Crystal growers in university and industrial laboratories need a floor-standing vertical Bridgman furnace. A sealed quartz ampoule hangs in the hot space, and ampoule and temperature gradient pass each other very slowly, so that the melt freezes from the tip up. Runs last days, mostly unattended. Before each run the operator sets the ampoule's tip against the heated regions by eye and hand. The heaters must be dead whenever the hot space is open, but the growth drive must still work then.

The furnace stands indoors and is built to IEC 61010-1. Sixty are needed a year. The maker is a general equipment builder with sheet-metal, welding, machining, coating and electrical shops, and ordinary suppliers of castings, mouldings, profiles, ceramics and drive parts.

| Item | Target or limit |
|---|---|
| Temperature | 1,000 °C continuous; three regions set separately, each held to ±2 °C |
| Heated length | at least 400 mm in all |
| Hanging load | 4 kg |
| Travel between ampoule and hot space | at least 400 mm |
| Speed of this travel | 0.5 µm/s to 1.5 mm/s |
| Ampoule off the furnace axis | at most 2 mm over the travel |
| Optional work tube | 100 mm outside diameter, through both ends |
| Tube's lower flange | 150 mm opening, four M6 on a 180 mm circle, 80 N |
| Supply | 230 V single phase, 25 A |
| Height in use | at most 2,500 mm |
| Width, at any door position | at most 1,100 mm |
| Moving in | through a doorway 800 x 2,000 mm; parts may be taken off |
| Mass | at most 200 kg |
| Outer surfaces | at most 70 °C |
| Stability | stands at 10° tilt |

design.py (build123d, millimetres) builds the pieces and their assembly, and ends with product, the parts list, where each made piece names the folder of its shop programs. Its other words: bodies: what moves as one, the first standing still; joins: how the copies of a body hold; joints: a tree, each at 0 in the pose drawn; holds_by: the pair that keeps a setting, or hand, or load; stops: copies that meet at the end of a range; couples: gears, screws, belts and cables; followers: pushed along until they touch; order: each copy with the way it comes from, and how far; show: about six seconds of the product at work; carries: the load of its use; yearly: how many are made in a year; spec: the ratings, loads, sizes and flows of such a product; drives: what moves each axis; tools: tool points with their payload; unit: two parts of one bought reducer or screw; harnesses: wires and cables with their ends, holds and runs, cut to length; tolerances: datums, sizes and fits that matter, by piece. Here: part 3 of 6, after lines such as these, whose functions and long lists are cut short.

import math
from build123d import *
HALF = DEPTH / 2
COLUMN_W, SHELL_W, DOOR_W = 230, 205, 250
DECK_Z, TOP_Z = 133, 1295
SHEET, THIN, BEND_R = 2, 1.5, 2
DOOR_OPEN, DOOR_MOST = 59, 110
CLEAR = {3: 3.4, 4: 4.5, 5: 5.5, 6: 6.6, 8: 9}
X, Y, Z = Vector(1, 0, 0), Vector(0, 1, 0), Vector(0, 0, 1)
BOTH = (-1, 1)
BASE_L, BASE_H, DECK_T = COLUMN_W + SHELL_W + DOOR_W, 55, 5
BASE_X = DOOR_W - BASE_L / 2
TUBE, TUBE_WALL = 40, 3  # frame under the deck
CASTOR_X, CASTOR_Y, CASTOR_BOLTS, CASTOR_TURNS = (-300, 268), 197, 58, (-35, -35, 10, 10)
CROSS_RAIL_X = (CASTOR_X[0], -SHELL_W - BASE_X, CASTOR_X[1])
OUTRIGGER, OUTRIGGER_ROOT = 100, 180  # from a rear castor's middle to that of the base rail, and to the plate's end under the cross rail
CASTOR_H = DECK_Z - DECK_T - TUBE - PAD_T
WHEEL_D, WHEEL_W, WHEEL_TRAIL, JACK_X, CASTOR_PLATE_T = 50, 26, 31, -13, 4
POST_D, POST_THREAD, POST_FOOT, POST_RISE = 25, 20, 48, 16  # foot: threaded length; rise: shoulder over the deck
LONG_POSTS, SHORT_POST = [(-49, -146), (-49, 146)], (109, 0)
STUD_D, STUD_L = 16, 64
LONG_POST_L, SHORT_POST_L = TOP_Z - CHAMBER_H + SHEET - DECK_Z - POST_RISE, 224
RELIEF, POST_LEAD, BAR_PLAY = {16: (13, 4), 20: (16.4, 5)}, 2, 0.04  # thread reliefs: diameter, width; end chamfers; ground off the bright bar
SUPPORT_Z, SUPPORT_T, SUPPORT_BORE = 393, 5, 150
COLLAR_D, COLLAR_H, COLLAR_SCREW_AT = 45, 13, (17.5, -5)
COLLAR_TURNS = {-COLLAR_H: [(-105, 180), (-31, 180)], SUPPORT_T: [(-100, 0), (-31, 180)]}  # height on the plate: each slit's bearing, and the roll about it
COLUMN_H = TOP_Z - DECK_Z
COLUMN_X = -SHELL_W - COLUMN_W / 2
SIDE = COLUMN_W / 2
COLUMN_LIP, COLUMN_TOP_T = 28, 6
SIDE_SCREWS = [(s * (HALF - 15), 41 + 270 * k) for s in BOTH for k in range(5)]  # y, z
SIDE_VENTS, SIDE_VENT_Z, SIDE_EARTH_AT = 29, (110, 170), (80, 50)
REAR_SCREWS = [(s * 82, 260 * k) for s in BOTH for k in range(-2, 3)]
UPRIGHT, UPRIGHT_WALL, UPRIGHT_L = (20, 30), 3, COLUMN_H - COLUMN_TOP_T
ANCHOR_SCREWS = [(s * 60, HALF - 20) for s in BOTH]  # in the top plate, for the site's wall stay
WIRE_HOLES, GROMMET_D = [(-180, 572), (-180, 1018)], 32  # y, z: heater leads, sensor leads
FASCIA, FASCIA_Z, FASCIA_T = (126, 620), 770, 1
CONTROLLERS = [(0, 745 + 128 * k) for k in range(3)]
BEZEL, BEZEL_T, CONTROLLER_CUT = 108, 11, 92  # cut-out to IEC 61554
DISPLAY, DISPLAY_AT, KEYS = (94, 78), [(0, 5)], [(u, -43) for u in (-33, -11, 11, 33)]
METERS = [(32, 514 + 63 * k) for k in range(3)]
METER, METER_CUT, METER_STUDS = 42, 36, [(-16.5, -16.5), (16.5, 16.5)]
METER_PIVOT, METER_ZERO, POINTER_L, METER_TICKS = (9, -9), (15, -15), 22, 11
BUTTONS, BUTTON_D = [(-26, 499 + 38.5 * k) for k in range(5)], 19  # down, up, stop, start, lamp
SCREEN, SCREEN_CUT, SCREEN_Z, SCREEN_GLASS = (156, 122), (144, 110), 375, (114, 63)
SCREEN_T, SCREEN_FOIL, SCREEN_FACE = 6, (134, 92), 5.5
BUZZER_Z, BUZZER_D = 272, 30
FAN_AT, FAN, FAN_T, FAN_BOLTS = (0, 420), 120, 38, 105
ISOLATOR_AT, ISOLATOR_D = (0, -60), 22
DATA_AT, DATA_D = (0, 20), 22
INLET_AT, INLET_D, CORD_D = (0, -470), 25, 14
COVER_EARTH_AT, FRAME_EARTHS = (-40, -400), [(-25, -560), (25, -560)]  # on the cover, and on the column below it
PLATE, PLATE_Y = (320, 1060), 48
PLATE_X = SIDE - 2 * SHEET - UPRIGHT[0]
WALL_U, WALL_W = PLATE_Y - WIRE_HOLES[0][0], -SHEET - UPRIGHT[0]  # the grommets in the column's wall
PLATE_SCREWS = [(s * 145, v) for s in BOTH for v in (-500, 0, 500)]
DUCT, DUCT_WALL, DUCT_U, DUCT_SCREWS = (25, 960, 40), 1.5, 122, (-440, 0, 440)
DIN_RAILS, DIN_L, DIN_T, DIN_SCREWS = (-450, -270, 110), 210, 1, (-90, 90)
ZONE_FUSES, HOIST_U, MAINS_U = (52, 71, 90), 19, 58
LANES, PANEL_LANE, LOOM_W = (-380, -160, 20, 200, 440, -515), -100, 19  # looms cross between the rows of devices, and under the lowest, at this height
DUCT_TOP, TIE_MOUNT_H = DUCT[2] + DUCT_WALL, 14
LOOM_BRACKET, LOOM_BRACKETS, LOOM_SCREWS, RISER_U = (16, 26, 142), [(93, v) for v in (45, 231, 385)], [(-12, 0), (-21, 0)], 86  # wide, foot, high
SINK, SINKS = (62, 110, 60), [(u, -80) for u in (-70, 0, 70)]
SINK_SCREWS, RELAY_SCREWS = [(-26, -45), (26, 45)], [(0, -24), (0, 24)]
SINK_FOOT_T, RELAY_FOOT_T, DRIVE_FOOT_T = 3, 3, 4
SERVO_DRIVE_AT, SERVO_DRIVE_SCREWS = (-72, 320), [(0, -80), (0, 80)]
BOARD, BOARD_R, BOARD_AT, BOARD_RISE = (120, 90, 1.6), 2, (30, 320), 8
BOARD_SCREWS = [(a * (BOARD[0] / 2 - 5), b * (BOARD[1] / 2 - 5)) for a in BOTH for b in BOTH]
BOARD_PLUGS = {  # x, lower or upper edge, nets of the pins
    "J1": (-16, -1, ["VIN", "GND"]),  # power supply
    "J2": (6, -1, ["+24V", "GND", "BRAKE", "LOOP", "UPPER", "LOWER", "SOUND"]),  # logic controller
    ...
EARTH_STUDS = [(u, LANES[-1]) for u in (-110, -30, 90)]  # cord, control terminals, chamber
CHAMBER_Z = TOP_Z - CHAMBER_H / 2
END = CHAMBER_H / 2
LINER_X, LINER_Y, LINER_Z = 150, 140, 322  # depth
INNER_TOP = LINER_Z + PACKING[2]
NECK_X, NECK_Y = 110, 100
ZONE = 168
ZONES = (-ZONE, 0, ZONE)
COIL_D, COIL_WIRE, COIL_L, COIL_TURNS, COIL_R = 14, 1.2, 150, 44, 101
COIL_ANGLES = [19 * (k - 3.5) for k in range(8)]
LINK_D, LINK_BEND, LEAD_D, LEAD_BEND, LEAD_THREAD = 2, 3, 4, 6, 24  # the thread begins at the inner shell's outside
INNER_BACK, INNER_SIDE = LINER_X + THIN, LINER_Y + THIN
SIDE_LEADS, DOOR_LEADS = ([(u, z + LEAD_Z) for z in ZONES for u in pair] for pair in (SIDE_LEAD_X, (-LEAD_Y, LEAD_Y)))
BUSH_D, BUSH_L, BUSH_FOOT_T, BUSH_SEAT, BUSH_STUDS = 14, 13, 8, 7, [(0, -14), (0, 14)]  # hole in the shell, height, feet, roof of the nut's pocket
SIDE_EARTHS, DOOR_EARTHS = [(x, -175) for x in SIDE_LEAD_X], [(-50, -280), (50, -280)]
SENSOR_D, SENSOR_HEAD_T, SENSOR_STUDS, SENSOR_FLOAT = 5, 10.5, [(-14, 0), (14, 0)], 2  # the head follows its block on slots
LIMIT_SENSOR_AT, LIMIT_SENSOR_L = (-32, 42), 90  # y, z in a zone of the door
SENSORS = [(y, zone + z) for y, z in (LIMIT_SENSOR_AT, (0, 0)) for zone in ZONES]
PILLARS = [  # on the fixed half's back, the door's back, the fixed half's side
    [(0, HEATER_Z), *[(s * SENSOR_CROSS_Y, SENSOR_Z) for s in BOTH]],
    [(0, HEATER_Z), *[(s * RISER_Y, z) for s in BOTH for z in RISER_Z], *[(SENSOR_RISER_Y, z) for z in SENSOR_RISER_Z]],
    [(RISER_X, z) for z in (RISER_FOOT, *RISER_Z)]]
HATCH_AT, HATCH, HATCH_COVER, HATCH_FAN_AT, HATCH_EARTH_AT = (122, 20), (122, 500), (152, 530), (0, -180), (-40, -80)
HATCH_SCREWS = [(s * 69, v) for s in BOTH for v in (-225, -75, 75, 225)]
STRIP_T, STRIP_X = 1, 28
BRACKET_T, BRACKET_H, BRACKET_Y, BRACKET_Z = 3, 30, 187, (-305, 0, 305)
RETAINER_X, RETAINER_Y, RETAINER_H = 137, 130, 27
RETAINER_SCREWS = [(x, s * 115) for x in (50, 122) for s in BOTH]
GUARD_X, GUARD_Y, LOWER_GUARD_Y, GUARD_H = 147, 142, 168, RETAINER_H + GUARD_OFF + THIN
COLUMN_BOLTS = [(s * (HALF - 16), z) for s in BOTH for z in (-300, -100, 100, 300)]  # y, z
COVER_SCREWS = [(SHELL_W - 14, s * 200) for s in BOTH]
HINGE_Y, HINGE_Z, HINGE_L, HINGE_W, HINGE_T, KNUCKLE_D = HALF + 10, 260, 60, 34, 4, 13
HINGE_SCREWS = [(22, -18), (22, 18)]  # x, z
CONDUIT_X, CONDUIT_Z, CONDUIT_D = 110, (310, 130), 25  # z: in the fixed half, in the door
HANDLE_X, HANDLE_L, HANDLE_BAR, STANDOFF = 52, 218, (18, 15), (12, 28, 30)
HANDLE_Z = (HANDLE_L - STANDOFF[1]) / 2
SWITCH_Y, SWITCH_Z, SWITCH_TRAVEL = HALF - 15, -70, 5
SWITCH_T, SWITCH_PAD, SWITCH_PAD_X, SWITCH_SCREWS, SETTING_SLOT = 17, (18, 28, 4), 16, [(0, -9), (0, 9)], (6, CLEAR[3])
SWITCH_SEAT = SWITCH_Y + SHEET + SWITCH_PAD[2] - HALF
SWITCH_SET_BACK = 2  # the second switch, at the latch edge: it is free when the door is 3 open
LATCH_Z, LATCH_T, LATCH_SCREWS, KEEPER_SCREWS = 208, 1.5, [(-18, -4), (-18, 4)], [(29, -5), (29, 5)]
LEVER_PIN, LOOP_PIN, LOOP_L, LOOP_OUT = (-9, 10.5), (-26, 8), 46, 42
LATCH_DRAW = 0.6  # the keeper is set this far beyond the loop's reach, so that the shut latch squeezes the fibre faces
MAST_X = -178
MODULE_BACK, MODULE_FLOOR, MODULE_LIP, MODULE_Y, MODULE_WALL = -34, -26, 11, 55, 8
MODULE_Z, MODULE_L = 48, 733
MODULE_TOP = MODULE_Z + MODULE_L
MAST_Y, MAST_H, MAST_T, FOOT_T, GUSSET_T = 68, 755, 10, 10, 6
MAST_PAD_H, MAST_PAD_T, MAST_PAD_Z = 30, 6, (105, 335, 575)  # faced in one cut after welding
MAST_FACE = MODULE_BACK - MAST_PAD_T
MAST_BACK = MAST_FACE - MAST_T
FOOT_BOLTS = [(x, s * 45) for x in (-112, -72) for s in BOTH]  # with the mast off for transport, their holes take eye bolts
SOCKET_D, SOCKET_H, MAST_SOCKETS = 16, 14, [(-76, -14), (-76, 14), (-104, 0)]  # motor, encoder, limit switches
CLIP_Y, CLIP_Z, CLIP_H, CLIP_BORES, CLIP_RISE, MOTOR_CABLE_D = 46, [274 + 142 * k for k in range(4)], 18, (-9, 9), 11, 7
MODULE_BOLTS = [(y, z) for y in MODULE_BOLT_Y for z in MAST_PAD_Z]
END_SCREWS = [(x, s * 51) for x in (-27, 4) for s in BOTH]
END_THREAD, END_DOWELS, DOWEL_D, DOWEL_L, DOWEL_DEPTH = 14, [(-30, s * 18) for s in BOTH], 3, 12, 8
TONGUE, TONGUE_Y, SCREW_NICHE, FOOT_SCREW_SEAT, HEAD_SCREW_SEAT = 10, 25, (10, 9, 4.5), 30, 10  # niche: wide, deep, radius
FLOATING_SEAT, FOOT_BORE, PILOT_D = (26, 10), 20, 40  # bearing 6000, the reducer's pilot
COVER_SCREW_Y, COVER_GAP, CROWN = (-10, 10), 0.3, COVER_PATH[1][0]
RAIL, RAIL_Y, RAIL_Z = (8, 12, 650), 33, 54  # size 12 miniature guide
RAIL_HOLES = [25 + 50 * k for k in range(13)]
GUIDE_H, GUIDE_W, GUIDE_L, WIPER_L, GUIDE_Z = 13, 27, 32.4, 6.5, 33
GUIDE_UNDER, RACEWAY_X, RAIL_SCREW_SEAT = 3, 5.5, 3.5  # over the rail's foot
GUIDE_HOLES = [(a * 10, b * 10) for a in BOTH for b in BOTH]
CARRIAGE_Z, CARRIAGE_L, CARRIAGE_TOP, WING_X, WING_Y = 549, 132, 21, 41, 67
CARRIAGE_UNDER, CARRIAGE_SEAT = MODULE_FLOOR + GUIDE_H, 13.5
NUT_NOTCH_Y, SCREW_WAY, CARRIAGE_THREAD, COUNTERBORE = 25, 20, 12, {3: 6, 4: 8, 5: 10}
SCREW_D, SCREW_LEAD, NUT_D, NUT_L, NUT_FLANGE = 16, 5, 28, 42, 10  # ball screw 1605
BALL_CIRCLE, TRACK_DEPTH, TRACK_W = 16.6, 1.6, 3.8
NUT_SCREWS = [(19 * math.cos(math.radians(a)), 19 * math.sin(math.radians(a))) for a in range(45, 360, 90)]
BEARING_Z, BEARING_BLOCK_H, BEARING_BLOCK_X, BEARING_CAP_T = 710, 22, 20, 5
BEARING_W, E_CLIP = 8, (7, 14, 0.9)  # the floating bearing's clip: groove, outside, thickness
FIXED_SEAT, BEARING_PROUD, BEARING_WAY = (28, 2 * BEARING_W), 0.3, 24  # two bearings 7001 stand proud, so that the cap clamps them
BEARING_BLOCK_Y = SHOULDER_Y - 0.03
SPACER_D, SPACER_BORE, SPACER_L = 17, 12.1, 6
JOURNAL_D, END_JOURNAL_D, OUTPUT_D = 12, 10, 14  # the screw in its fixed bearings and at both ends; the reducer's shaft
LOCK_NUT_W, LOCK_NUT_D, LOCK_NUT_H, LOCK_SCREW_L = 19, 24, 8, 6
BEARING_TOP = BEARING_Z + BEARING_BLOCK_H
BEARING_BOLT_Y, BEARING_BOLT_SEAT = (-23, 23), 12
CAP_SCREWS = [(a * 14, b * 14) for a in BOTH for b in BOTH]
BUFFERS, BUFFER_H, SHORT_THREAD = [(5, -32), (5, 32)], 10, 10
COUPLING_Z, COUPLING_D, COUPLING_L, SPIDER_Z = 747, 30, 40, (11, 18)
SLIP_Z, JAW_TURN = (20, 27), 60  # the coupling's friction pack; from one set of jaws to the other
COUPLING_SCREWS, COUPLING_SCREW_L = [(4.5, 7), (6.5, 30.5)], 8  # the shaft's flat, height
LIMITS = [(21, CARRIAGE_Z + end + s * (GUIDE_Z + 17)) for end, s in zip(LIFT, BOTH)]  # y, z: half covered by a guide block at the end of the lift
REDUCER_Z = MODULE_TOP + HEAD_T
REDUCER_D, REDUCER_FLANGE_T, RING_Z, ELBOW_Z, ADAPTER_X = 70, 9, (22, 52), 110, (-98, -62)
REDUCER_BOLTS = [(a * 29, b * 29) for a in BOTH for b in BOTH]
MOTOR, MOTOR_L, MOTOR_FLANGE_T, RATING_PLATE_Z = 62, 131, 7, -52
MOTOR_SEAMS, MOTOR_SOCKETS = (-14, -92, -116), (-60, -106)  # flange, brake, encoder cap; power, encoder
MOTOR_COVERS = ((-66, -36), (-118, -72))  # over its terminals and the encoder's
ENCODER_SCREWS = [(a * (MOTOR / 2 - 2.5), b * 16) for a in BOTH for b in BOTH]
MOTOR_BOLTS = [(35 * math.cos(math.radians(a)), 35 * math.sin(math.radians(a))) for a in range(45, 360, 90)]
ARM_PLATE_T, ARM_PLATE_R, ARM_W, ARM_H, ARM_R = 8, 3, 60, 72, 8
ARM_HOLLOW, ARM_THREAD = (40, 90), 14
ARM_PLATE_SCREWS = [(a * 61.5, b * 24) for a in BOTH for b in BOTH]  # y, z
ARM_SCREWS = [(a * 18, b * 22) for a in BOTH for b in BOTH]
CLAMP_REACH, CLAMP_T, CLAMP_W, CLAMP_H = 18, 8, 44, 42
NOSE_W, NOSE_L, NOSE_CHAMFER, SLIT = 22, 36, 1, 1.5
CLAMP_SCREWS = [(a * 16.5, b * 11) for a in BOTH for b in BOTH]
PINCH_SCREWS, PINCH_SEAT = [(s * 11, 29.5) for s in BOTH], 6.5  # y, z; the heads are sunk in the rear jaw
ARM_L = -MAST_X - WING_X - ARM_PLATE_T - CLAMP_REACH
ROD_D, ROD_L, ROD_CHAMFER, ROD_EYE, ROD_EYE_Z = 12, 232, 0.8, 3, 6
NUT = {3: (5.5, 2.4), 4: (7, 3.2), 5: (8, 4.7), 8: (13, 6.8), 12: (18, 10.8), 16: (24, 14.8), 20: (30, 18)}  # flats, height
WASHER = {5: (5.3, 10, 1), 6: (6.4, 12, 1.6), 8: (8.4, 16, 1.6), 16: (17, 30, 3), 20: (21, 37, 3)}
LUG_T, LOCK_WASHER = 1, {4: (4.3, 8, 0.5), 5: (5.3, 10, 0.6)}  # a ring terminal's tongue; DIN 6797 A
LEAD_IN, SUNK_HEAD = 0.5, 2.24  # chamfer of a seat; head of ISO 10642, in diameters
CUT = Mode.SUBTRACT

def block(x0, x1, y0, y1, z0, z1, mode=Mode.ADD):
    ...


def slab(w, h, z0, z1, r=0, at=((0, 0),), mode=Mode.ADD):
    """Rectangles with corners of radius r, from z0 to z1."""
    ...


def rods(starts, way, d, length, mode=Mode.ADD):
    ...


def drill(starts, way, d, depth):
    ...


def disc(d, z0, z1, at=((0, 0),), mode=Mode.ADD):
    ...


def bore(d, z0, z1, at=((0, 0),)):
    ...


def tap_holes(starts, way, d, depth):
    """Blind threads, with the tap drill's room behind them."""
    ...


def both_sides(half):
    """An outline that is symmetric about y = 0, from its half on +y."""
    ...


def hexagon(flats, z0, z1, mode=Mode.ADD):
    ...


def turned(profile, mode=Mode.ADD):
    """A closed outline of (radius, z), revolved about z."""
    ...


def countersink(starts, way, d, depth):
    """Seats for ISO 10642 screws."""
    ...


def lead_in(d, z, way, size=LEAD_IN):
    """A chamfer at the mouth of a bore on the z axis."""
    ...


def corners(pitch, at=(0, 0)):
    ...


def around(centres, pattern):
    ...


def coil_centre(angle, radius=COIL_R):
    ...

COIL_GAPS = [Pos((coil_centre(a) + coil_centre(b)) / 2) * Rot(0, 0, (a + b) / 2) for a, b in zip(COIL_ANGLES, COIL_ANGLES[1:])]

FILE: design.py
def make_ball_screw():
    """Origin at the lower journal's shoulder."""
    seat, top = BEARING_TOP - FIXED_SEAT[1] - MODULE_Z, COUPLING_Z + 15 - MODULE_Z
    land = -BEARING_W - E_CLIP[2] - 0.05
    with BuildPart() as p:
        disc(SCREW_D, 3, seat)
        with BuildLine() as track:
            Helix(SCREW_LEAD, SCREW_LEAD, BALL_CIRCLE / 2)
        with BuildSketch(Plane.XZ) as groove:
            Polygon((BALL_CIRCLE / 2 - TRACK_DEPTH, 0), *[(BALL_CIRCLE / 2, s * TRACK_W / 2) for s in BOTH], align=None)
        turn = sweep(groove.sketch, track.line, is_frenet=True, mode=Mode.PRIVATE)
        with Locations(*[Pos(0, 0, z) * Rot(0, 0, 45) for z in range(0, seat - 2 * SCREW_LEAD, SCREW_LEAD)]):
            add(turn, mode=CUT)
        disc(13, 0, 3)
        disc(END_JOURNAL_D, -BEARING_W, 0)
        disc(E_CLIP[0], land, -BEARING_W)
        disc(END_JOURNAL_D, land - 2, land)
        disc(JOURNAL_D, seat, seat + FIXED_SEAT[1] + SPACER_L + LOCK_NUT_H)
        disc(END_JOURNAL_D, seat, top)
        chamfer([p.edges().sort_by(Axis.Z)[k] for k in (0, -1)], LEAD_IN)
        block(COUPLING_SCREWS[0][0], 6, -5, 5, top - 14, top, CUT)
    return p.part


def make_ball_nut():
    with BuildPart() as p:
        disc(48, 0, NUT_FLANGE)
        slab(40, 50, 0, NUT_FLANGE, mode=Mode.INTERSECT)
        disc(NUT_D - 0.04, NUT_FLANGE, NUT_L)
        for d, length in ((7, 3), (4.5, 8)):  # grease nipple
            disc(d, -length, 0, [(0, -19)])
        bore(SCREW_D + 0.1, 0, NUT_L)
        bore(CLEAR[5], 0, NUT_FLANGE, NUT_SCREWS)
    return p.part


def make_bearing_block():
    h, top, (d, depth) = BEARING_BLOCK_H, BEARING_BLOCK_H - BEARING_PROUD, FIXED_SEAT
    with BuildPart() as p:
        block(MODULE_FLOOR, BEARING_BLOCK_X, -BEARING_BLOCK_Y, BEARING_BLOCK_Y, 0, top)
        bore(d, h - depth, top)
        lead_in(d, top, -Z)
        bore(BEARING_WAY, 0, top)
        tap_holes([(x, y, top) for x, y in CAP_SCREWS], -Z, 4, SHORT_THREAD)
        tap_holes([(x, y, 0) for x, y in BUFFERS], Z, 4, SHORT_THREAD)
        drill([(MODULE_FLOOR, y, h / 2) for y in BEARING_BOLT_Y], X, CLEAR[5], BEARING_BLOCK_X - MODULE_FLOOR)
        drill([(BEARING_BOLT_SEAT, y, h / 2) for y in BEARING_BOLT_Y], X, COUNTERBORE[5], BEARING_BLOCK_X - BEARING_BOLT_SEAT)
    return p.part


def make_bearing_cap():
    with BuildPart() as p:
        slab(38, 38, 0, BEARING_CAP_T, 4)
        bore(BEARING_WAY, 0, BEARING_CAP_T)
        bore(CLEAR[4], 0, BEARING_CAP_T, CAP_SCREWS)
    return p.part


def make_bearing_spacer():
    with BuildPart() as p:
        disc(SPACER_D, 0, SPACER_L)
        bore(SPACER_BORE, 0, SPACER_L)
    return p.part


def make_bearing_lock_nut():
    with BuildPart() as p:
        with BuildSketch():
            Rectangle(LOCK_NUT_W, LOCK_NUT_W, rotation=45)
            Circle(LOCK_NUT_D / 2, mode=Mode.INTERSECT)
        extrude(amount=LOCK_NUT_H)
        bore(JOURNAL_D, 0, LOCK_NUT_H)
        drill([(0, 0, LOCK_NUT_H / 2)], X, 4, LOCK_NUT_D / 2)
    return p.part


def jaws(z0, z1, count, start=0, mode=Mode.ADD):
    with BuildSketch(Plane.XY.offset(z0)) as section:
        with PolarLocations(0, count, start):
            Polygon(*both_sides([(5, 1.5), (20, 6)]), align=None)
        Circle(COUPLING_D / 2, mode=Mode.INTERSECT)
        Circle(OUTPUT_D / 2 + 2, mode=CUT)
    extrude(section.sketch, z1 - z0, dir=Z, mode=mode)


def make_lower_coupling_hub():
    low, high = SPIDER_Z
    with BuildPart() as p:
        disc(COUPLING_D, 0, low)
        jaws(low, high - 0.5, 3)
        bore(END_JOURNAL_D + 0.02, 0, low)
        drill([(0, 0, COUPLING_SCREWS[0][1])], X, 4, COUPLING_D / 2)
    return p.part


def make_coupling_jaw_ring():
    low, high = SPIDER_Z
    with BuildPart() as p:
        jaws(low + 0.5, high, 3)
        disc(COUPLING_D, high, SLIP_Z[0])
        bore(OUTPUT_D + 4, high, SLIP_Z[0])
    return p.part


def make_coupling_slip_pack():
    """Friction plates and disc springs in their notched setting ring: the only way for torque from the upper hub to the jaw ring."""
    with BuildPart() as p:
        with BuildSketch(Plane.XY.offset(SLIP_Z[0])):
            Circle(COUPLING_D / 2)
            Circle(OUTPUT_D / 2 + 2, mode=CUT)
            with PolarLocations(COUPLING_D / 2, 6):
                Rectangle(3, 3, mode=CUT)
        extrude(amount=SLIP_Z[1] - SLIP_Z[0])
    return p.part


def make_upper_coupling_hub():
    with BuildPart() as p:
        disc(COUPLING_D, SLIP_Z[1], COUPLING_L)
        disc(OUTPUT_D + 4, SPIDER_Z[1], SLIP_Z[1])
        bore(OUTPUT_D + 0.02, SPIDER_Z[1], COUPLING_L)
        drill([(0, 0, COUPLING_SCREWS[1][1])], X, 4, COUPLING_D / 2)
    return p.part


def make_coupling_spider():
    with BuildPart() as p:
        disc(COUPLING_D - 0.5, *SPIDER_Z)
        jaws(*SPIDER_Z, 6, mode=CUT)
        bore(OUTPUT_D + 0.5, *SPIDER_Z)
    return p.part


def make_buffer():
    with BuildPart() as p:
        turned([(0, -8), (2, -8), (2, 0), (6, 0), (5, BUFFER_H), (0, BUFFER_H)])
    return p.part


def make_limit_switch():
    """Inductive, with its lock nut on z = 0; it senses a guide block."""
    with BuildPart() as p:
        disc(8, MAST_BACK - MODULE_FLOOR - 2, 18)
        hexagon(13, 0, 4)
    return p.part


# Right-angle reducer: origin on its output face
def make_reducer_flange():
    with BuildPart() as p:
        slab(REDUCER_D, REDUCER_D, 0, REDUCER_FLANGE_T, 5)
        disc(REDUCER_D - 4, REDUCER_FLANGE_T, RING_Z[0])
        disc(PILOT_D - 0.03, -3, 0)
        bore(OUTPUT_D + 0.1, -3, RING_Z[0])
        bore(CLEAR[5], 0, REDUCER_FLANGE_T, REDUCER_BOLTS)
    return p.part


def make_reducer_ring():
    with BuildPart() as p:
        disc(REDUCER_D, *RING_Z)
        bore(OUTPUT_D + 0.1, *RING_Z)
    return p.part


def make_reducer_elbow():
    r = REDUCER_D / 2
    with BuildPart() as p:
        with BuildSketch(Plane.XZ):
            with BuildLine():
                Polyline((0, ELBOW_Z + r), (0, RING_Z[1]), (r, RING_Z[1]), (r, ELBOW_Z))
                RadiusArc((0, ELBOW_Z + r), (r, ELBOW_Z), r)
            make_face()
        revolve(axis=Axis.Z)
        rods([(0, 0, ELBOW_Z)], -X, REDUCER_D - 1, -ADAPTER_X[1])
        with BuildSketch(Plane.YZ.offset(ADAPTER_X[0])) as adapter:
            with Locations((0, ELBOW_Z)):
                Rectangle(REDUCER_D, REDUCER_D)
            chamfer(adapter.vertices(), 4)
        extrude(amount=ADAPTER_X[1] - ADAPTER_X[0])
        bore(OUTPUT_D + 0.1, RING_Z[1], ELBOW_Z)
        for d, depth in ((50, 4), (28, 34), (16.1, 8 - ADAPTER_X[0])):
            drill([(ADAPTER_X[0], 0, ELBOW_Z)], X, d, depth)
        drill([(ADAPTER_X[0], y, ELBOW_Z + z) for y, z in MOTOR_BOLTS], X, 4, 12)
        drill([(ADAPTER_X[0] + 24, -r, ELBOW_Z - 10)], Y, 9, 28)  # way to the input's clamp screw
    return p.part


def make_reducer_output():
    end = COUPLING_Z + 17 - REDUCER_Z
    with BuildPart() as p:
        disc(OUTPUT_D, end, ELBOW_Z - 8.1)
        block(COUPLING_SCREWS[1][0], 8, -5, 5, end, end + 20, CUT)
    return p.part


# Motor and reducer input: origin on the motor's flange, the shaft toward +z
def make_reducer_input():
    with BuildPart() as p:
        disc(26, 6, 33)
        disc(16, 33, 6 - ADAPTER_X[0])
        bore(14, 6, 31)
        block(0, 9, -2.5, 2.5, 6, 31, CUT)
    return p.part


def make_servo_motor():
    with BuildPart() as p:
        with BuildSketch() as section:
            Rectangle(MOTOR, MOTOR)
            chamfer(section.vertices(), 3)
        extrude(amount=-MOTOR_L)
        chamfer(p.edges().group_by(Axis.Z)[0], 2)
        slab(20, 20, -MOTOR_L, -MOTOR_FLANGE_T, 4.5, corners(MOTOR - 1.5), CUT)  # flutes for the screws
        for z in MOTOR_SEAMS:
            with BuildSketch(Plane.XY.offset(z)):
                Rectangle(MOTOR + 2, MOTOR + 2)
                Rectangle(MOTOR - 1, MOTOR - 1, mode=CUT)
            extrude(amount=0.8, mode=CUT)
        bore(6, -MOTOR_L, MOTOR_SEAMS[-1], ENCODER_SCREWS)
        disc(3.8, MOTOR_SEAMS[-1] - 2, MOTOR_SEAMS[-1], ENCODER_SCREWS)
        for ends in MOTOR_COVERS:
            block(-17, 17, -MOTOR / 2 - 5, -MOTOR / 2 + 1, *ends)
        for z in MOTOR_SOCKETS:
            block(MOTOR / 2, MOTOR / 2 + 12, -12, 12, z - 10, z + 10)
        disc(49.97, 0, 3)
        bore(14.1, -20, 3)
        bore(CLEAR[4], -MOTOR_FLANGE_T, 0, MOTOR_BOLTS)
    return p.part


def make_servo_shaft():
    with BuildPart() as p:
        disc(14, -20, 30)
        block(0, 9, -2.5, 2.5, 8, 28)  # key
    return p.part


# Arm: z runs out from the carriage toward the bore, y is up
def make_arm_plate():
    with BuildPart() as p:
        slab(2 * WING_Y, ARM_H, 0, ARM_PLATE_T, ARM_PLATE_R)
        bore(CLEAR[5], 0, ARM_PLATE_T, ARM_PLATE_SCREWS)
        countersink([(u, v, 0) for u, v in ARM_SCREWS], Z, 6, ARM_PLATE_T)
    return p.part


def make_arm():
    with BuildPart() as p:
        slab(ARM_W, ARM_H, 0, ARM_L)
        fillet(p.edges().filter_by(Axis.Y).group_by(Axis.Z)[-1], ARM_R)
        drill([(0, 0, 0)], Z, *ARM_HOLLOW)
        tap_holes([(x, y, 0) for x, y in ARM_SCREWS], Z, 6, ARM_THREAD)
        tap_holes([(x, y, ARM_L) for x, y in CLAMP_SCREWS], -Z, 4, SHORT_THREAD)
    return p.part


def make_rod_clamp():
    with BuildPart() as p:
        slab(NOSE_W, CLAMP_H, 0, NOSE_L)
        chamfer(p.edges().filter_by(Axis.Y).group_by(Axis.Z)[-1], NOSE_CHAMFER)
        slab(CLAMP_W, CLAMP_H, 0, CLAMP_T)
        drill([(0, -CLAMP_H / 2, CLAMP_REACH)], Y, ROD_D, CLAMP_H)
        bore(CLEAR[4], 0, CLAMP_T, CLAMP_SCREWS)
        slab(SLIT, CLAMP_H, CLAMP_REACH, NOSE_L, mode=CUT)
        for d, x in ((4, -NOSE_W / 2), (CLEAR[4], 0), (COUNTERBORE[4], PINCH_SEAT)):
            drill([(x, y, z) for y, z in PINCH_SCREWS], X, d, NOSE_W)
    return p.part


def make_hanging_rod():
    with BuildPart() as p:
        disc(ROD_D - BAR_PLAY, -ROD_L, 0)
        chamfer(p.edges().filter_by(GeomType.CIRCLE), ROD_CHAMFER)
        drill([(0, -ROD_D / 2, ROD_EYE_Z - ROD_L)], Y, ROD_EYE, ROD_D)  # for the ampoule's wire
    return p.part


# ================================================================ places
def facing(point, way):
    """At the point with z along way; y is up where way lies level."""
    return Location(Plane(point, x_dir=X if abs(way.Z) > 0.5 else Z.cross(way), z_dir=way))


def on(frames, places, z=0, turn=Location()):
    """Each (x, y) at height z in each frame."""
    return [frame * Pos(x, y, z) * turn for frame in frames for x, y in places]


def within(frames, places):
    return [frame * place for frame in frames for place in places]


FLIP = Rot(180, 0, 0)
MIDDLE = [(0, 0)]
BASE = Pos(BASE_X, 0, DECK_Z)
CASTORS = on([Pos(BASE_X, 0, CASTOR_H)], [(x, y) for y in (-CASTOR_Y, CASTOR_Y + OUTRIGGER) for x in CASTOR_X])
SWIVELS = [castor * Rot(0, 0, turn) for castor, turn in zip(CASTORS, CASTOR_TURNS)]
POST_FEET = on([Pos(0, 0, DECK_Z)], [*LONG_POSTS, SHORT_POST])
POST_TOPS = on(POST_FEET[:2], MIDDLE, POST_RISE + LONG_POST_L, Rot(0, 0, 180))
SUPPORT = Pos(0, 0, SUPPORT_Z)
COLLARS = [SUPPORT * Pos(x, y, z + COLLAR_H / 2) * Rot(0, 0, turn) * Rot(roll, 0, 0) * Pos(0, 0, -COLLAR_H / 2)
           for z, turns in COLLAR_TURNS.items() for (x, y), (turn, roll) in zip(LONG_POSTS, turns)]

COLUMN = Pos(COLUMN_X, 0, DECK_Z)
FRONT = COLUMN * facing((0, -HALF, 0), -Y)
REAR = COLUMN * facing((0, HALF, COLUMN_H / 2), Y)
UPRIGHT_Z = UPRIGHT_L / 2
GEAR = COLUMN * facing((PLATE_X, PLATE_Y, UPRIGHT_Z), -X)

FIXED = Pos(0, 0, CHAMBER_Z) * Rot(0, 0, 180)
SWING = Pos(0, HINGE_Y, 0) * Rot(0, 0, DOOR_OPEN) * Pos(0, -HINGE_Y, 0)
DOOR = SWING * Pos(0, 0, CHAMBER_Z)
HALVES = [FIXED, DOOR]
ENDS = within(HALVES, [Location(), FLIP])  # upright and upside down
ZONE_FRAMES = within(HALVES, [Pos(0, 0, z) for z in ZONES])
ZONE_SENSOR = ("Zone thermocouple", "Thermocouple junction", "Thermocouple bead")
SHELL_FACES = [*within(HALVES, [facing((INNER_BACK, 0, 0), X)]), FIXED * facing((0, -INNER_SIDE, 0), -Y)]
FIXED_BACK, DOOR_BACK, FIXED_SIDE = range(3)
TERMINALS = on([SHELL_FACES[FIXED_SIDE]], SIDE_LEADS) + on([SHELL_FACES[DOOR_BACK]], DOOR_LEADS)
SHELL_EARTHS = on([SHELL_FACES[FIXED_SIDE]], SIDE_EARTHS) + on([SHELL_FACES[DOOR_BACK]], DOOR_EARTHS)
HEADS = on([SHELL_FACES[DOOR_BACK]], SENSORS)
PILLAR_FEET = {(face, *at): SHELL_FACES[face] * Pos(at) for face in (FIXED_BACK, FIXED_SIDE, DOOR_BACK) for at in PILLARS[face]}
COLUMN_SEATS = [FIXED * facing((SHELL_W + SHEET, y, z), X) for y, z in COLUMN_BOLTS]
STRIP_SEATS = within(ENDS, [facing((STRIP_X - STRIP_T, BRACKET_Y, z), -X) for z in BRACKET_Z])
REAR_WALLS = [FIXED * facing((0, -HALF, 0), -Y), DOOR * facing((0, HALF, 0), Y) * Rot(0, 0, 180)]
HATCH_FACE = REAR_WALLS[0] * Pos(HATCH_AT)
FAN_SEATS = [REAR * Pos(FAN_AT), HATCH_FACE * Pos(HATCH_FAN_AT)]
FANS = [FAN_SEATS[0], FAN_SEATS[1] * Pos(0, 0, -FAN_T) * Rot(0, 180, 0)]  # out of the column, into the chamber
SWITCHES = [FIXED * Pos(0, -SWITCH_Y, SWITCH_Z), FIXED * Pos(SWITCH_SET_BACK, SWITCH_Y, SWITCH_Z) * FLIP]
SWITCH_SEATS = within(SWITCHES, [facing((SWITCH_PAD_X, SWITCH_SEAT, 0), Y)])
DOOR_FRONT = DOOR * facing((0, -HALF, 0), -Y)
HINGES = [Pos(0, HINGE_Y, CHAMBER_Z + s * HINGE_Z) for s in BOTH]
LATCHES = [facing((0, -HALF, CHAMBER_Z + s * LATCH_Z), -Y) for s in BOTH]
KEEPERS = within([SWING], LATCHES)
CONDUITS = [frame * Pos(CONDUIT_X, s * z) for frame, z in zip(REAR_WALLS, CONDUIT_Z) for s in BOTH]
HANDLE_FEET = [(HANDLE_X, s * HANDLE_Z) for s in BOTH]
LINKS = [gap * (FLIP, Location())[k % 2] * Pos(0, 0, COIL_L / 2) for k, gap in enumerate(COIL_GAPS)]

MAST = Pos(MAST_X, 0, TOP_Z)
CARRIAGE = MAST * Pos(0, 0, CARRIAGE_Z)
OUTWARD = facing((0, 0, 0), X)  # z toward the bore
RAILS = on([MAST], [(MODULE_FLOOR, s * RAIL_Y) for s in BOTH], RAIL_Z)
GUIDES = [CARRIAGE * Pos(MODULE_FLOOR, a * RAIL_Y, b * GUIDE_Z) for b in BOTH for a in BOTH]
CLAMPS = [MAST * facing((MAST_BACK, CLIP_Y, z), -X) for z in CLIP_Z]
SOCKETS = ("Motor socket", "Encoder socket", "Limit socket")
COUPLING = ("Lower coupling hub", "Coupling spider", "Coupling jaw ring", "Coupling slip pack", "Upper coupling hub")
HUBS = [MAST * Pos(0, 0, COUPLING_Z) * Rot(0, 0, turn) for turn in (0, JAW_TURN)]
REDUCER = MAST * Pos(0, 0, REDUCER_Z)
SERVO = REDUCER * facing((ADAPTER_X[0], 0, ELBOW_Z), X)
ARM = CARRIAGE * facing((WING_X, 0, 0), X)
CLAMP = ARM * Pos(0, 0, ARM_PLATE_T + ARM_L)
ROD_TOP = TOP_Z + CARRIAGE_Z + CLAMP_H / 2
EARTH_POINTS = [(panel, t, place) for panel, t, places in (  # the powder coat is masked round each stud
    ("Mounting plate-1", SHEET, on([GEAR], EARTH_STUDS)), ("Rear cover-1", THIN, on([REAR], [COVER_EARTH_AT], 0, FLIP)),
    ("Column shell-1", SHEET, on([REAR], FRAME_EARTHS, -SHEET, FLIP)), ("Side cover-1", THIN, [COLUMN * facing((THIN - SIDE, *SIDE_EARTH_AT), X)]),
    ("Hatch cover-1", THIN, on([HATCH_FACE], [HATCH_EARTH_AT], 0, FLIP))) for place in places]
ALONG_Y = Rot(0, 0, 90)
TIES_ON = {  # each host's tie mounts
    "Mounting plate-1": {
        **{name: GEAR * Pos(u, LANES[lane]) for name, u, lane in (
            ("terminals rear", -82, 0), ("terminals front", -36, 0), ("relays rear", -35, 1), ("relays middle", 33, 1), ("relays front", 150, 1),
            ("signals rear", -45, 2), ("signals middle", 32, 2), ("signals front", 86, 2), ("board", -30, 4))},
        "limits": GEAR * Pos(BOARD_AT[0] + BOARD_PLUGS["J3"][0], 450) * ALONG_Y, "motor and brake": GEAR * Pos(0, 497), "encoder": GEAR * Pos(-25, 515)},
    "Column shell-1": {f"wall {name}": GEAR * Pos(WALL_U - 30, v, WALL_W) * ALONG_Y for name, v in (("high", -110), ("middle", -270), ("low", -430))},
    "Mast back-1": {f"mast {k}": MAST * facing((MAST_BACK, 0, 30 + 140 * k), -X) * ALONG_Y for k in range(1, 5)},
    "Duct cover-1": {"duct cover": GEAR * Pos(-DUCT_U, -250, DUCT_TOP) * ALONG_Y},
    "Rear cover-1": {f"cord {name}": REAR * Pos(0, v) * FLIP * ALONG_Y for name, v in (("low", -350), ("high", -200))},
    "Deck-1": {name: COLUMN * Pos(at) * ALONG_Y for name, at in (("cord earth", (20, 130)), ("side earth", (-70, 195)))},
}
TIE_MOUNTS = {name: place for lot in TIES_ON.values() for name, place in lot.items()}

AT = {
    # base
    "Deck": [BASE],
    "Base skirt": [BASE],
    "Base end": [BASE * Pos(-BASE_L / 2, 0, 0)],
    "Base rail": [BASE * facing((0, s * CASTOR_Y, -DECK_T - TUBE / 2), X) for s in BOTH],
    "Cross rail": [BASE * facing((x, 0, -DECK_T - TUBE / 2), Y) for x in CROSS_RAIL_X],
    "Castor pad": CASTORS[:2],
    "Outrigger": CASTORS[2:],
    "Castor plate": CASTORS,
    "Castor body": SWIVELS,
    "Castor wheel": within(SWIVELS, [facing((WHEEL_TRAIL, 0, WHEEL_D / 2 - CASTOR_H), Y)]),
    **dict.fromkeys(("Castor thumbwheel", "Castor nut", "Castor foot"), on(SWIVELS, [(JACK_X, 0)])),
    "Castor screw": on(CASTORS, corners(CASTOR_BOLTS), -CASTOR_PLATE_T, FLIP),
    # tube support
    "Long post": on(POST_FEET[:2], MIDDLE, POST_RISE),
    "Short post": on(POST_FEET[2:], MIDDLE, POST_RISE),
    "Post washer": on(POST_FEET, MIDDLE) + on(POST_FEET, MIDDLE, -DECK_T, FLIP),
    "Post jack nut": on(POST_FEET, MIDDLE, WASHER[POST_THREAD][2]),
    "Post nut": on(POST_FEET, MIDDLE, -DECK_T - WASHER[POST_THREAD][2], FLIP),
    "Support plate": [SUPPORT],
    "Clamp collar": COLLARS,
    "Collar screw": within(COLLARS, [facing((*COLLAR_SCREW_AT, COLLAR_H / 2), -Y)]),
    "Support washer": on([SUPPORT], [SHORT_POST], 0, FLIP) + on([SUPPORT], [SHORT_POST], SUPPORT_T),
    "Support nut": on([SUPPORT], [SHORT_POST], -WASHER[STUD_D][2], FLIP) + on([SUPPORT], [SHORT_POST], SUPPORT_T + WASHER[STUD_D][2]),
    # column
    "Column shell": [COLUMN],
    "Column top": [COLUMN * Pos(0, 0, COLUMN_H)],
    "Column upright": on([COLUMN], [(SIDE - SHEET - UPRIGHT[0] / 2, PLATE_Y + u) for u, v in PLATE_SCREWS if v == 0], UPRIGHT_Z),
    "Side cover": [COLUMN * Pos(-SIDE, 0, 0)],
    "Side cover nut": [COLUMN * facing((THIN + SHEET - SIDE, y, z), X) for y, z in SIDE_SCREWS],
    "Side cover screw": [COLUMN * facing((-SIDE, y, z), -X) for y, z in SIDE_SCREWS],
    "Rear cover": [REAR],
    "Rear cover nut": on([REAR], REAR_SCREWS, -SHEET, FLIP),
    "Rear cover screw": on([REAR], REAR_SCREWS, THIN),
    "Grommet": [COLUMN * facing((SIDE, y, z), X) for y, z in WIRE_HOLES],
    **{name: on([MAST], [at]) for name, at in zip(SOCKETS, MAST_SOCKETS)},
    "Anchor screw": on([COLUMN], ANCHOR_SCREWS, COLUMN_H),

    # controls
    "Fascia": on([FRONT], [(0, FASCIA_Z)]),
    "Controller": on([FRONT], CONTROLLERS, FASCIA_T),
    "Controller display": on([FRONT], around(CONTROLLERS, DISPLAY_AT), FASCIA_T + BEZEL_T),
    "Controller clip": on([FRONT], CONTROLLERS, -SHEET),
    "Ammeter": on([FRONT], METERS, FASCIA_T),
    "Ammeter pointer": on([FRONT], around(METERS, [METER_PIVOT]), FASCIA_T),
    "Ammeter window": on([FRONT], METERS, FASCIA_T),
    "Ammeter adjuster": on([FRONT], around(METERS, [METER_ZERO]), FASCIA_T),
    "Ammeter nut": on([FRONT], around(METERS, METER_STUDS), -SHEET, FLIP),
    "Push button": on([FRONT], BUTTONS[:2], FASCIA_T),
    "Stop button": on([FRONT], BUTTONS[2:3], FASCIA_T),
    "Start button": on([FRONT], BUTTONS[3:4], FASCIA_T),
    "Power lamp": on([FRONT], BUTTONS[4:], FASCIA_T),
    "Button nut": on([FRONT], BUTTONS, -SHEET, FLIP),
    "Touch screen": on([FRONT], [(0, SCREEN_Z)]),
    "Touch screen display": on([FRONT], [(0, SCREEN_Z)], SCREEN_FACE),
    "Touch screen clip": on([FRONT], [(0, SCREEN_Z)], -SHEET),
    "Buzzer": on([FRONT], [(0, BUZZER_Z)]),
    "Buzzer nut": on([FRONT], [(0, BUZZER_Z)], -SHEET, FLIP),
    "Fan frame": FANS,
    "Fan impeller": FANS,
    "Fan screw": on(FAN_SEATS, corners(FAN_BOLTS), THIN),
    "Isolator": on([REAR], [ISOLATOR_AT], THIN),
    "Isolator knob": on([REAR], [ISOLATOR_AT], THIN),
    "Isolator contacts": on([REAR], [ISOLATOR_AT], THIN),
    "Data socket": on([REAR], [DATA_AT], THIN),
    "Rear fitting nut": on([REAR], [ISOLATOR_AT, DATA_AT], 0, FLIP),
    "Inlet gland": on([REAR], [INLET_AT], THIN),
    "Inlet gland nut": on([REAR], [INLET_AT], 0, FLIP),
    # switchgear
    "Mounting plate": [GEAR],
    "Mounting plate screw": on([GEAR], PLATE_SCREWS),
    "DIN rail": on([GEAR], [(0, v) for v in DIN_RAILS]),
    "DIN rail screw": on([GEAR], [(u, v) for v in DIN_RAILS for u in DIN_SCREWS], DIN_T),
    "Wire duct": on([GEAR], [(s * DUCT_U, 0) for s in BOTH]),
    "Duct screw": on([GEAR], [(s * DUCT_U, v) for s in BOTH for v in DUCT_SCREWS], DUCT_WALL),
    "Duct cover": on([GEAR], [(s * DUCT_U, 0) for s in BOTH]),
    "Loom bracket": on([GEAR], LOOM_BRACKETS),
    "Loom bracket screw": on([GEAR], around(LOOM_BRACKETS, LOOM_SCREWS), SHEET),
    "Tie mount": list(TIE_MOUNTS.values()),
    "Mains terminals": on([GEAR], [(MAINS_U, DIN_RAILS[0])]),
    "Hoist contactor": on([GEAR], [(HOIST_U, DIN_RAILS[0])]),
    "Control terminals": on([GEAR], [(-47, DIN_RAILS[0])]),
    "Main fuse": on([GEAR], [(-86, DIN_RAILS[1])]),
    "Control fuse": on([GEAR], [(-49, DIN_RAILS[1])]),
    "Contactor": on([GEAR], [(6, DIN_RAILS[1])]),
    "Zone fuse": on([GEAR], [(u, DIN_RAILS[1]) for u in ZONE_FUSES]),
    "Power supply": on([GEAR], [(-83, DIN_RAILS[2])]),
    "Logic controller": on([GEAR], [(-8, DIN_RAILS[2])]),
    "Limit relay": on([GEAR], [(72, DIN_RAILS[2])]),
    "Heat sink": on([GEAR], SINKS),
    "Heat sink screw": on([GEAR], around(SINKS, SINK_SCREWS), SINK_FOOT_T),
    "Solid state relay": on([GEAR], SINKS, SINK[2]),
    "Relay screw": on([GEAR], around(SINKS, RELAY_SCREWS), SINK[2] + RELAY_FOOT_T),
    "Servo drive": on([GEAR], [SERVO_DRIVE_AT]),
    "Servo drive screw": on([GEAR], around([SERVO_DRIVE_AT], SERVO_DRIVE_SCREWS), DRIVE_FOOT_T),
    "Relay board": on([GEAR], [BOARD_AT], BOARD_RISE),
    "Board standoff": on([GEAR], around([BOARD_AT], BOARD_SCREWS), -SHEET),
    "Board screw": on([GEAR], around([BOARD_AT], BOARD_SCREWS), BOARD_RISE + BOARD[2]),
    "Earth stud": [place * Pos(0, 0, -t) for _, t, place in EARTH_POINTS],
    "Earth lock washer": [place for *_, place in EARTH_POINTS],
    "Earth washer": [place * Pos(0, 0, LOCK_WASHER[5][2] + LUG_T) for *_, place in EARTH_POINTS],
    "Earth nut": [place * Pos(0, 0, LOCK_WASHER[5][2] + LUG_T + WASHER[5][2]) for *_, place in EARTH_POINTS],
    # chamber shells; where both halves have a piece, the fixed half's copies come first
    "Chamber front wall": [FIXED],
    "Chamber rear wall": [FIXED],
    "Chamber roof": on(ENDS[:1], MIDDLE, END),
    "Chamber floor": on(ENDS[1:2], MIDDLE, END),
    "Front post bearer": POST_TOPS[:1],
    "Rear post bearer": POST_TOPS[1:],
    "Chamber nut": [FIXED * facing((SHELL_W - SHEET, y, z), -X) for y, z in COLUMN_BOLTS],
    "Chamber washer": COLUMN_SEATS,
    "Chamber screw": on(COLUMN_SEATS, MIDDLE, WASHER[6][2]),
    "Hatch cover": [HATCH_FACE],
    "Hatch nut": on([HATCH_FACE], HATCH_SCREWS, -SHEET, FLIP),
    "Hatch lock washer": on([HATCH_FACE], HATCH_SCREWS, THIN),
    "Hatch screw": on([HATCH_FACE], HATCH_SCREWS, THIN + LOCK_WASHER[4][2]),
    "Door front wall": [DOOR],
    "Door rear wall": [DOOR],
    "Door end plate": on(ENDS[2:], MIDDLE, END),
    "Door cover": [DOOR * Pos(SHELL_W, 0, 0)],
    "Door cover end": on(ENDS[2:], [(SHELL_W, 0)], END),
    "Door cover tab": on(ENDS[2:], COVER_SCREWS, END - SHEET),
    "Door cover lock washer": on(ENDS[2:], COVER_SCREWS, END),
    "Door cover screw": on(ENDS[2:], COVER_SCREWS, END + LOCK_WASHER[4][2]),
    "Liner bracket": within(ENDS, [Pos(STRIP_X + THIN, BRACKET_Y, z) for z in BRACKET_Z]),
    "Hinge backing": on(REAR_WALLS, [(HINGE_SCREWS[0][0], s * HINGE_Z) for s in BOTH], -SHEET, FLIP),
    "Fixed inner shell": [FIXED],
    "Inner shell": [DOOR],
    "Liner shelf": within(HALVES, [Pos(0, 0, INNER_TOP), FLIP * Pos(0, 0, LINER_Z)]),
    "Shell earth stud": on(SHELL_EARTHS, MIDDLE, -THIN),
    "Shell lock washer": on(SHELL_EARTHS, MIDDLE, LUG_T),
    "Shell earth nut": on(SHELL_EARTHS, MIDDLE, LUG_T + LOCK_WASHER[5][2]),
    "Pillar stud": on(PILLAR_FEET.values(), MIDDLE, -THIN),
    "Lead pillar": list(PILLAR_FEET.values()),
    "Slotted strip": ENDS,
    "Strip lock washer": STRIP_SEATS,
    "Strip screw": on(STRIP_SEATS, MIDDLE, LOCK_WASHER[4][2]),
    "End retainer": on(ENDS, MIDDLE, END),
    "Guard spacer": on(ENDS, RETAINER_SCREWS, END + RETAINER_H),
    "Upper throat guard": on(ENDS[:1], MIDDLE, END),
    "Lower throat guard": on(ENDS[1:2], MIDDLE, END),
    "Door throat guard": on(ENDS[2:], MIDDLE, END),
    "Retainer nut": on(ENDS, RETAINER_SCREWS, END - SHEET, FLIP),
    "Retainer screw": on(ENDS, RETAINER_SCREWS, END + GUARD_H),
    "Conduit gland": CONDUITS,
    "Conduit gland nut": on(CONDUITS, MIDDLE, -SHEET, FLIP),
    # hot zone
    "Fixed zone block": ZONE_FRAMES[:3],
    "Zone block": ZONE_FRAMES[3:],
    "Coil floor": on(ZONE_FRAMES, MIDDLE, -COIL_L / 2),
    "Liner packing": on(HALVES, [((NECK_X + LINER_X) / 2, 0)], LINER_Z),
    "End block": on(ENDS, MIDDLE, 1.5 * ZONE),
    "End collar": on(ENDS, MIDDLE, END),
    "Heating coil": within(ZONE_FRAMES, [Pos(coil_centre(a) - Z * COIL_L / 2) for a in COIL_ANGLES]),
    "Coil link": within(ZONE_FRAMES, LINKS),
    "Short lead out": on(TERMINALS[0:6:2], MIDDLE, LEAD_THREAD),
    "Long lead out": on(TERMINALS[1:6:2], MIDDLE, LEAD_THREAD),
    "Lead out": on(TERMINALS[6:], MIDDLE, LEAD_THREAD),
    "Terminal back nut": on(TERMINALS, MIDDLE, BUSH_SEAT - NUT[LEAD_D][1]),
    "Terminal bush": TERMINALS,
    "Bush stud": on(TERMINALS, BUSH_STUDS, -THIN),
    "Bush nut": on(TERMINALS, BUSH_STUDS, BUSH_FOOT_T),
    "Terminal nut": on(TERMINALS, MIDDLE, BUSH_L),
    "Lug nut": on(TERMINALS, MIDDLE, BUSH_L + NUT[LEAD_D][1] + LUG_T),
    "Limit thermocouple": within(ZONE_FRAMES[3:], [Pos(0, *LIMIT_SENSOR_AT)]),
    **dict.fromkeys(ZONE_SENSOR, ZONE_FRAMES[3:]),
    "Thermocouple head": HEADS,
    "Thermocouple stud": on(HEADS, SENSOR_STUDS, -THIN),
    "Thermocouple nut": on(HEADS, SENSOR_STUDS, SENSOR_HEAD_T),
    # door furniture
    "Hinge frame leaf": HINGES,
    "Hinge door leaf": within([SWING], HINGES),
    "Hinge screw": on(REAR_WALLS, around([(0, s * HINGE_Z) for s in BOTH], HINGE_SCREWS), HINGE_T),
    "Handle standoff": on([DOOR_FRONT], HANDLE_FEET),
    "Handle bar": on([DOOR_FRONT], [(HANDLE_X, 0)], STANDOFF[2]),
    "Handle screw": on([DOOR_FRONT], HANDLE_FEET, -SHEET, FLIP),
    "Latch base": LATCHES,
    "Latch lever": LATCHES,
    "Latch loop": on(LATCHES, [(LOOP_PIN[0], 0)], LOOP_PIN[1], Rot(0, -LOOP_OUT, 0)),
    "Latch screw": on(LATCHES, LATCH_SCREWS, LATCH_T),
    "Latch keeper": on(KEEPERS, [(LATCH_DRAW, 0)]),
    "Keeper screw": on(KEEPERS, KEEPER_SCREWS, LATCH_T),
    "Door switch": SWITCHES,
    "Switch plunger": SWITCHES,
    "Switch pad": on(SWITCH_SEATS, MIDDLE, -SWITCH_PAD[2]),
    "Switch screw": on(SWITCH_SEATS, SWITCH_SCREWS, SWITCH_T),
    # mast and linear module
    "Mast foot": [MAST],
    "Mast back": [MAST],
    "Mast pad": on([MAST * OUTWARD], [(0, z) for z in MAST_PAD_Z], MAST_FACE),
    "Mast gusset": [MAST * facing((0, y, 0), -Y) for y in (-MAST_Y, MAST_Y + GUSSET_T)],
    "Mast bolt": on([MAST], FOOT_BOLTS, FOOT_T + WASHER[8][2]),
    "Mast washer": on([MAST], FOOT_BOLTS, FOOT_T) + on([MAST], FOOT_BOLTS, -COLUMN_TOP_T, FLIP),
    "Mast nut": on([MAST], FOOT_BOLTS, -COLUMN_TOP_T - WASHER[8][2], FLIP),
    "Cable clamp": CLAMPS,
    "Cable clamp screw": on(CLAMPS, MIDDLE, CLIP_H),
    "Module body": on([MAST], MIDDLE, MODULE_Z),
    "Module screw": [MAST * facing((MAST_BACK, y, z), -X) for y, z in MODULE_BOLTS],
    "Module dowel": on([MAST], END_DOWELS, MODULE_Z + DOWEL_L / 2, FLIP) + on([MAST], END_DOWELS, MODULE_TOP - DOWEL_L / 2),
    "Module foot": on([MAST], MIDDLE, MODULE_Z),
    "Module foot screw": on([MAST], END_SCREWS, MODULE_Z - FOOT_SCREW_SEAT, FLIP),
    "Module head": on([MAST], MIDDLE, MODULE_TOP, FLIP),
    "Module head screw": on([MAST], END_SCREWS, MODULE_TOP + HEAD_SCREW_SEAT),
    "Module cover": on([MAST], MIDDLE, MODULE_Z),
    "Module cover screw": on([MAST * OUTWARD], [(y, MODULE_Z + TONGUE / 2) for y in COVER_SCREW_Y], CROWN),
    "Module cover top screw": on([MAST * OUTWARD], [(y, MODULE_TOP - TONGUE / 2) for y in COVER_SCREW_Y], CROWN),
    "Guide rail": RAILS,
    "Rail screw": within(RAILS, [facing((RAIL_SCREW_SEAT, 0, z), X) for z in RAIL_HOLES]),
    "Guide block": GUIDES,
    "Guide wiper": on(within(GUIDES, [Location(), FLIP]), MIDDLE, GUIDE_L / 2),
    "Carriage": [CARRIAGE],
    "Carriage screw": on(within(GUIDES, [OUTWARD]), GUIDE_HOLES, CARRIAGE_SEAT - MODULE_FLOOR),
    "Ball screw": on([MAST], MIDDLE, MODULE_Z),
    "Ball nut": on([CARRIAGE], MIDDLE, -CARRIAGE_L / 2),
    "Ball nut screw": on([CARRIAGE], NUT_SCREWS, -CARRIAGE_L / 2, FLIP),
    "Bearing block": on([MAST], MIDDLE, BEARING_Z),
    "Bearing block screw": on([MAST * OUTWARD], [(y, BEARING_Z + BEARING_BLOCK_H / 2) for y in BEARING_BOLT_Y], BEARING_BOLT_SEAT),
    **dict.fromkeys(("Fixed bearing outer", "Fixed bearing inner"), [MAST * Pos(0, 0, BEARING_TOP - k * BEARING_W) for k in (2, 1)]),
    **dict.fromkeys(("Floating bearing outer", "Floating bearing inner"), on([MAST], MIDDLE, MODULE_Z - BEARING_W)),
    "Bearing circlip": on([MAST], MIDDLE, MODULE_Z - BEARING_W, FLIP),
    "Bearing cap": on([MAST], MIDDLE, BEARING_TOP),
    "Bearing cap screw": on([MAST], CAP_SCREWS, BEARING_TOP + BEARING_CAP_T),
    "Bearing spacer": on([MAST], MIDDLE, BEARING_TOP),
    "Bearing lock nut": on([MAST], MIDDLE, BEARING_TOP + SPACER_L),
    "Lock nut set screw": [MAST * facing((JOURNAL_D / 2 + LOCK_SCREW_L, 0, BEARING_TOP + SPACER_L + LOCK_NUT_H / 2), X)],
    "Buffer": on([MAST], BUFFERS, MODULE_Z) + on([MAST], BUFFERS, BEARING_Z, FLIP),
    "Limit switch": [MAST * facing((MAST_BACK, y, z), -X) for y, z in LIMITS],
    # drive and arm
    **dict.fromkeys(COUPLING[:2], HUBS[:1]),
    **dict.fromkeys(COUPLING[2:], HUBS[1:]),
    "Coupling screw": [hub * facing((flat + COUPLING_SCREW_L, 0, z), X) for hub, (flat, z) in zip(HUBS, COUPLING_SCREWS)],
    "Reducer flange": [REDUCER],
    "Reducer ring": [REDUCER],
    "Reducer elbow": [REDUCER],
    "Reducer output": [REDUCER * Rot(0, 0, JAW_TURN)],
    "Reducer input": [SERVO],
    "Reducer screw": on([REDUCER], REDUCER_BOLTS, REDUCER_FLANGE_T),
    "Servo motor": [SERVO],
    "Servo shaft": [SERVO],
    "Servo rating plate": [SERVO * facing((-MOTOR / 2 - 1, 0, RATING_PLATE_Z), -X)],
    "Motor screw": on([SERVO], MOTOR_BOLTS, -MOTOR_FLANGE_T, FLIP),
    "Arm plate": [ARM],
    "Arm plate screw": on([ARM], ARM_PLATE_SCREWS, ARM_PLATE_T),
    "Arm": on([ARM], MIDDLE, ARM_PLATE_T),
    "Arm screw": on([ARM], ARM_SCREWS, 0, FLIP),
    "Rod clamp": [CLAMP],
    "Rod clamp screw": on([CLAMP], CLAMP_SCREWS, CLAMP_T),
    "Pinch screw": [CLAMP * facing((PINCH_SEAT, y, z), X) for y, z in PINCH_SCREWS],
    "Hanging rod": [Pos(0, 0, ROD_TOP)],
}
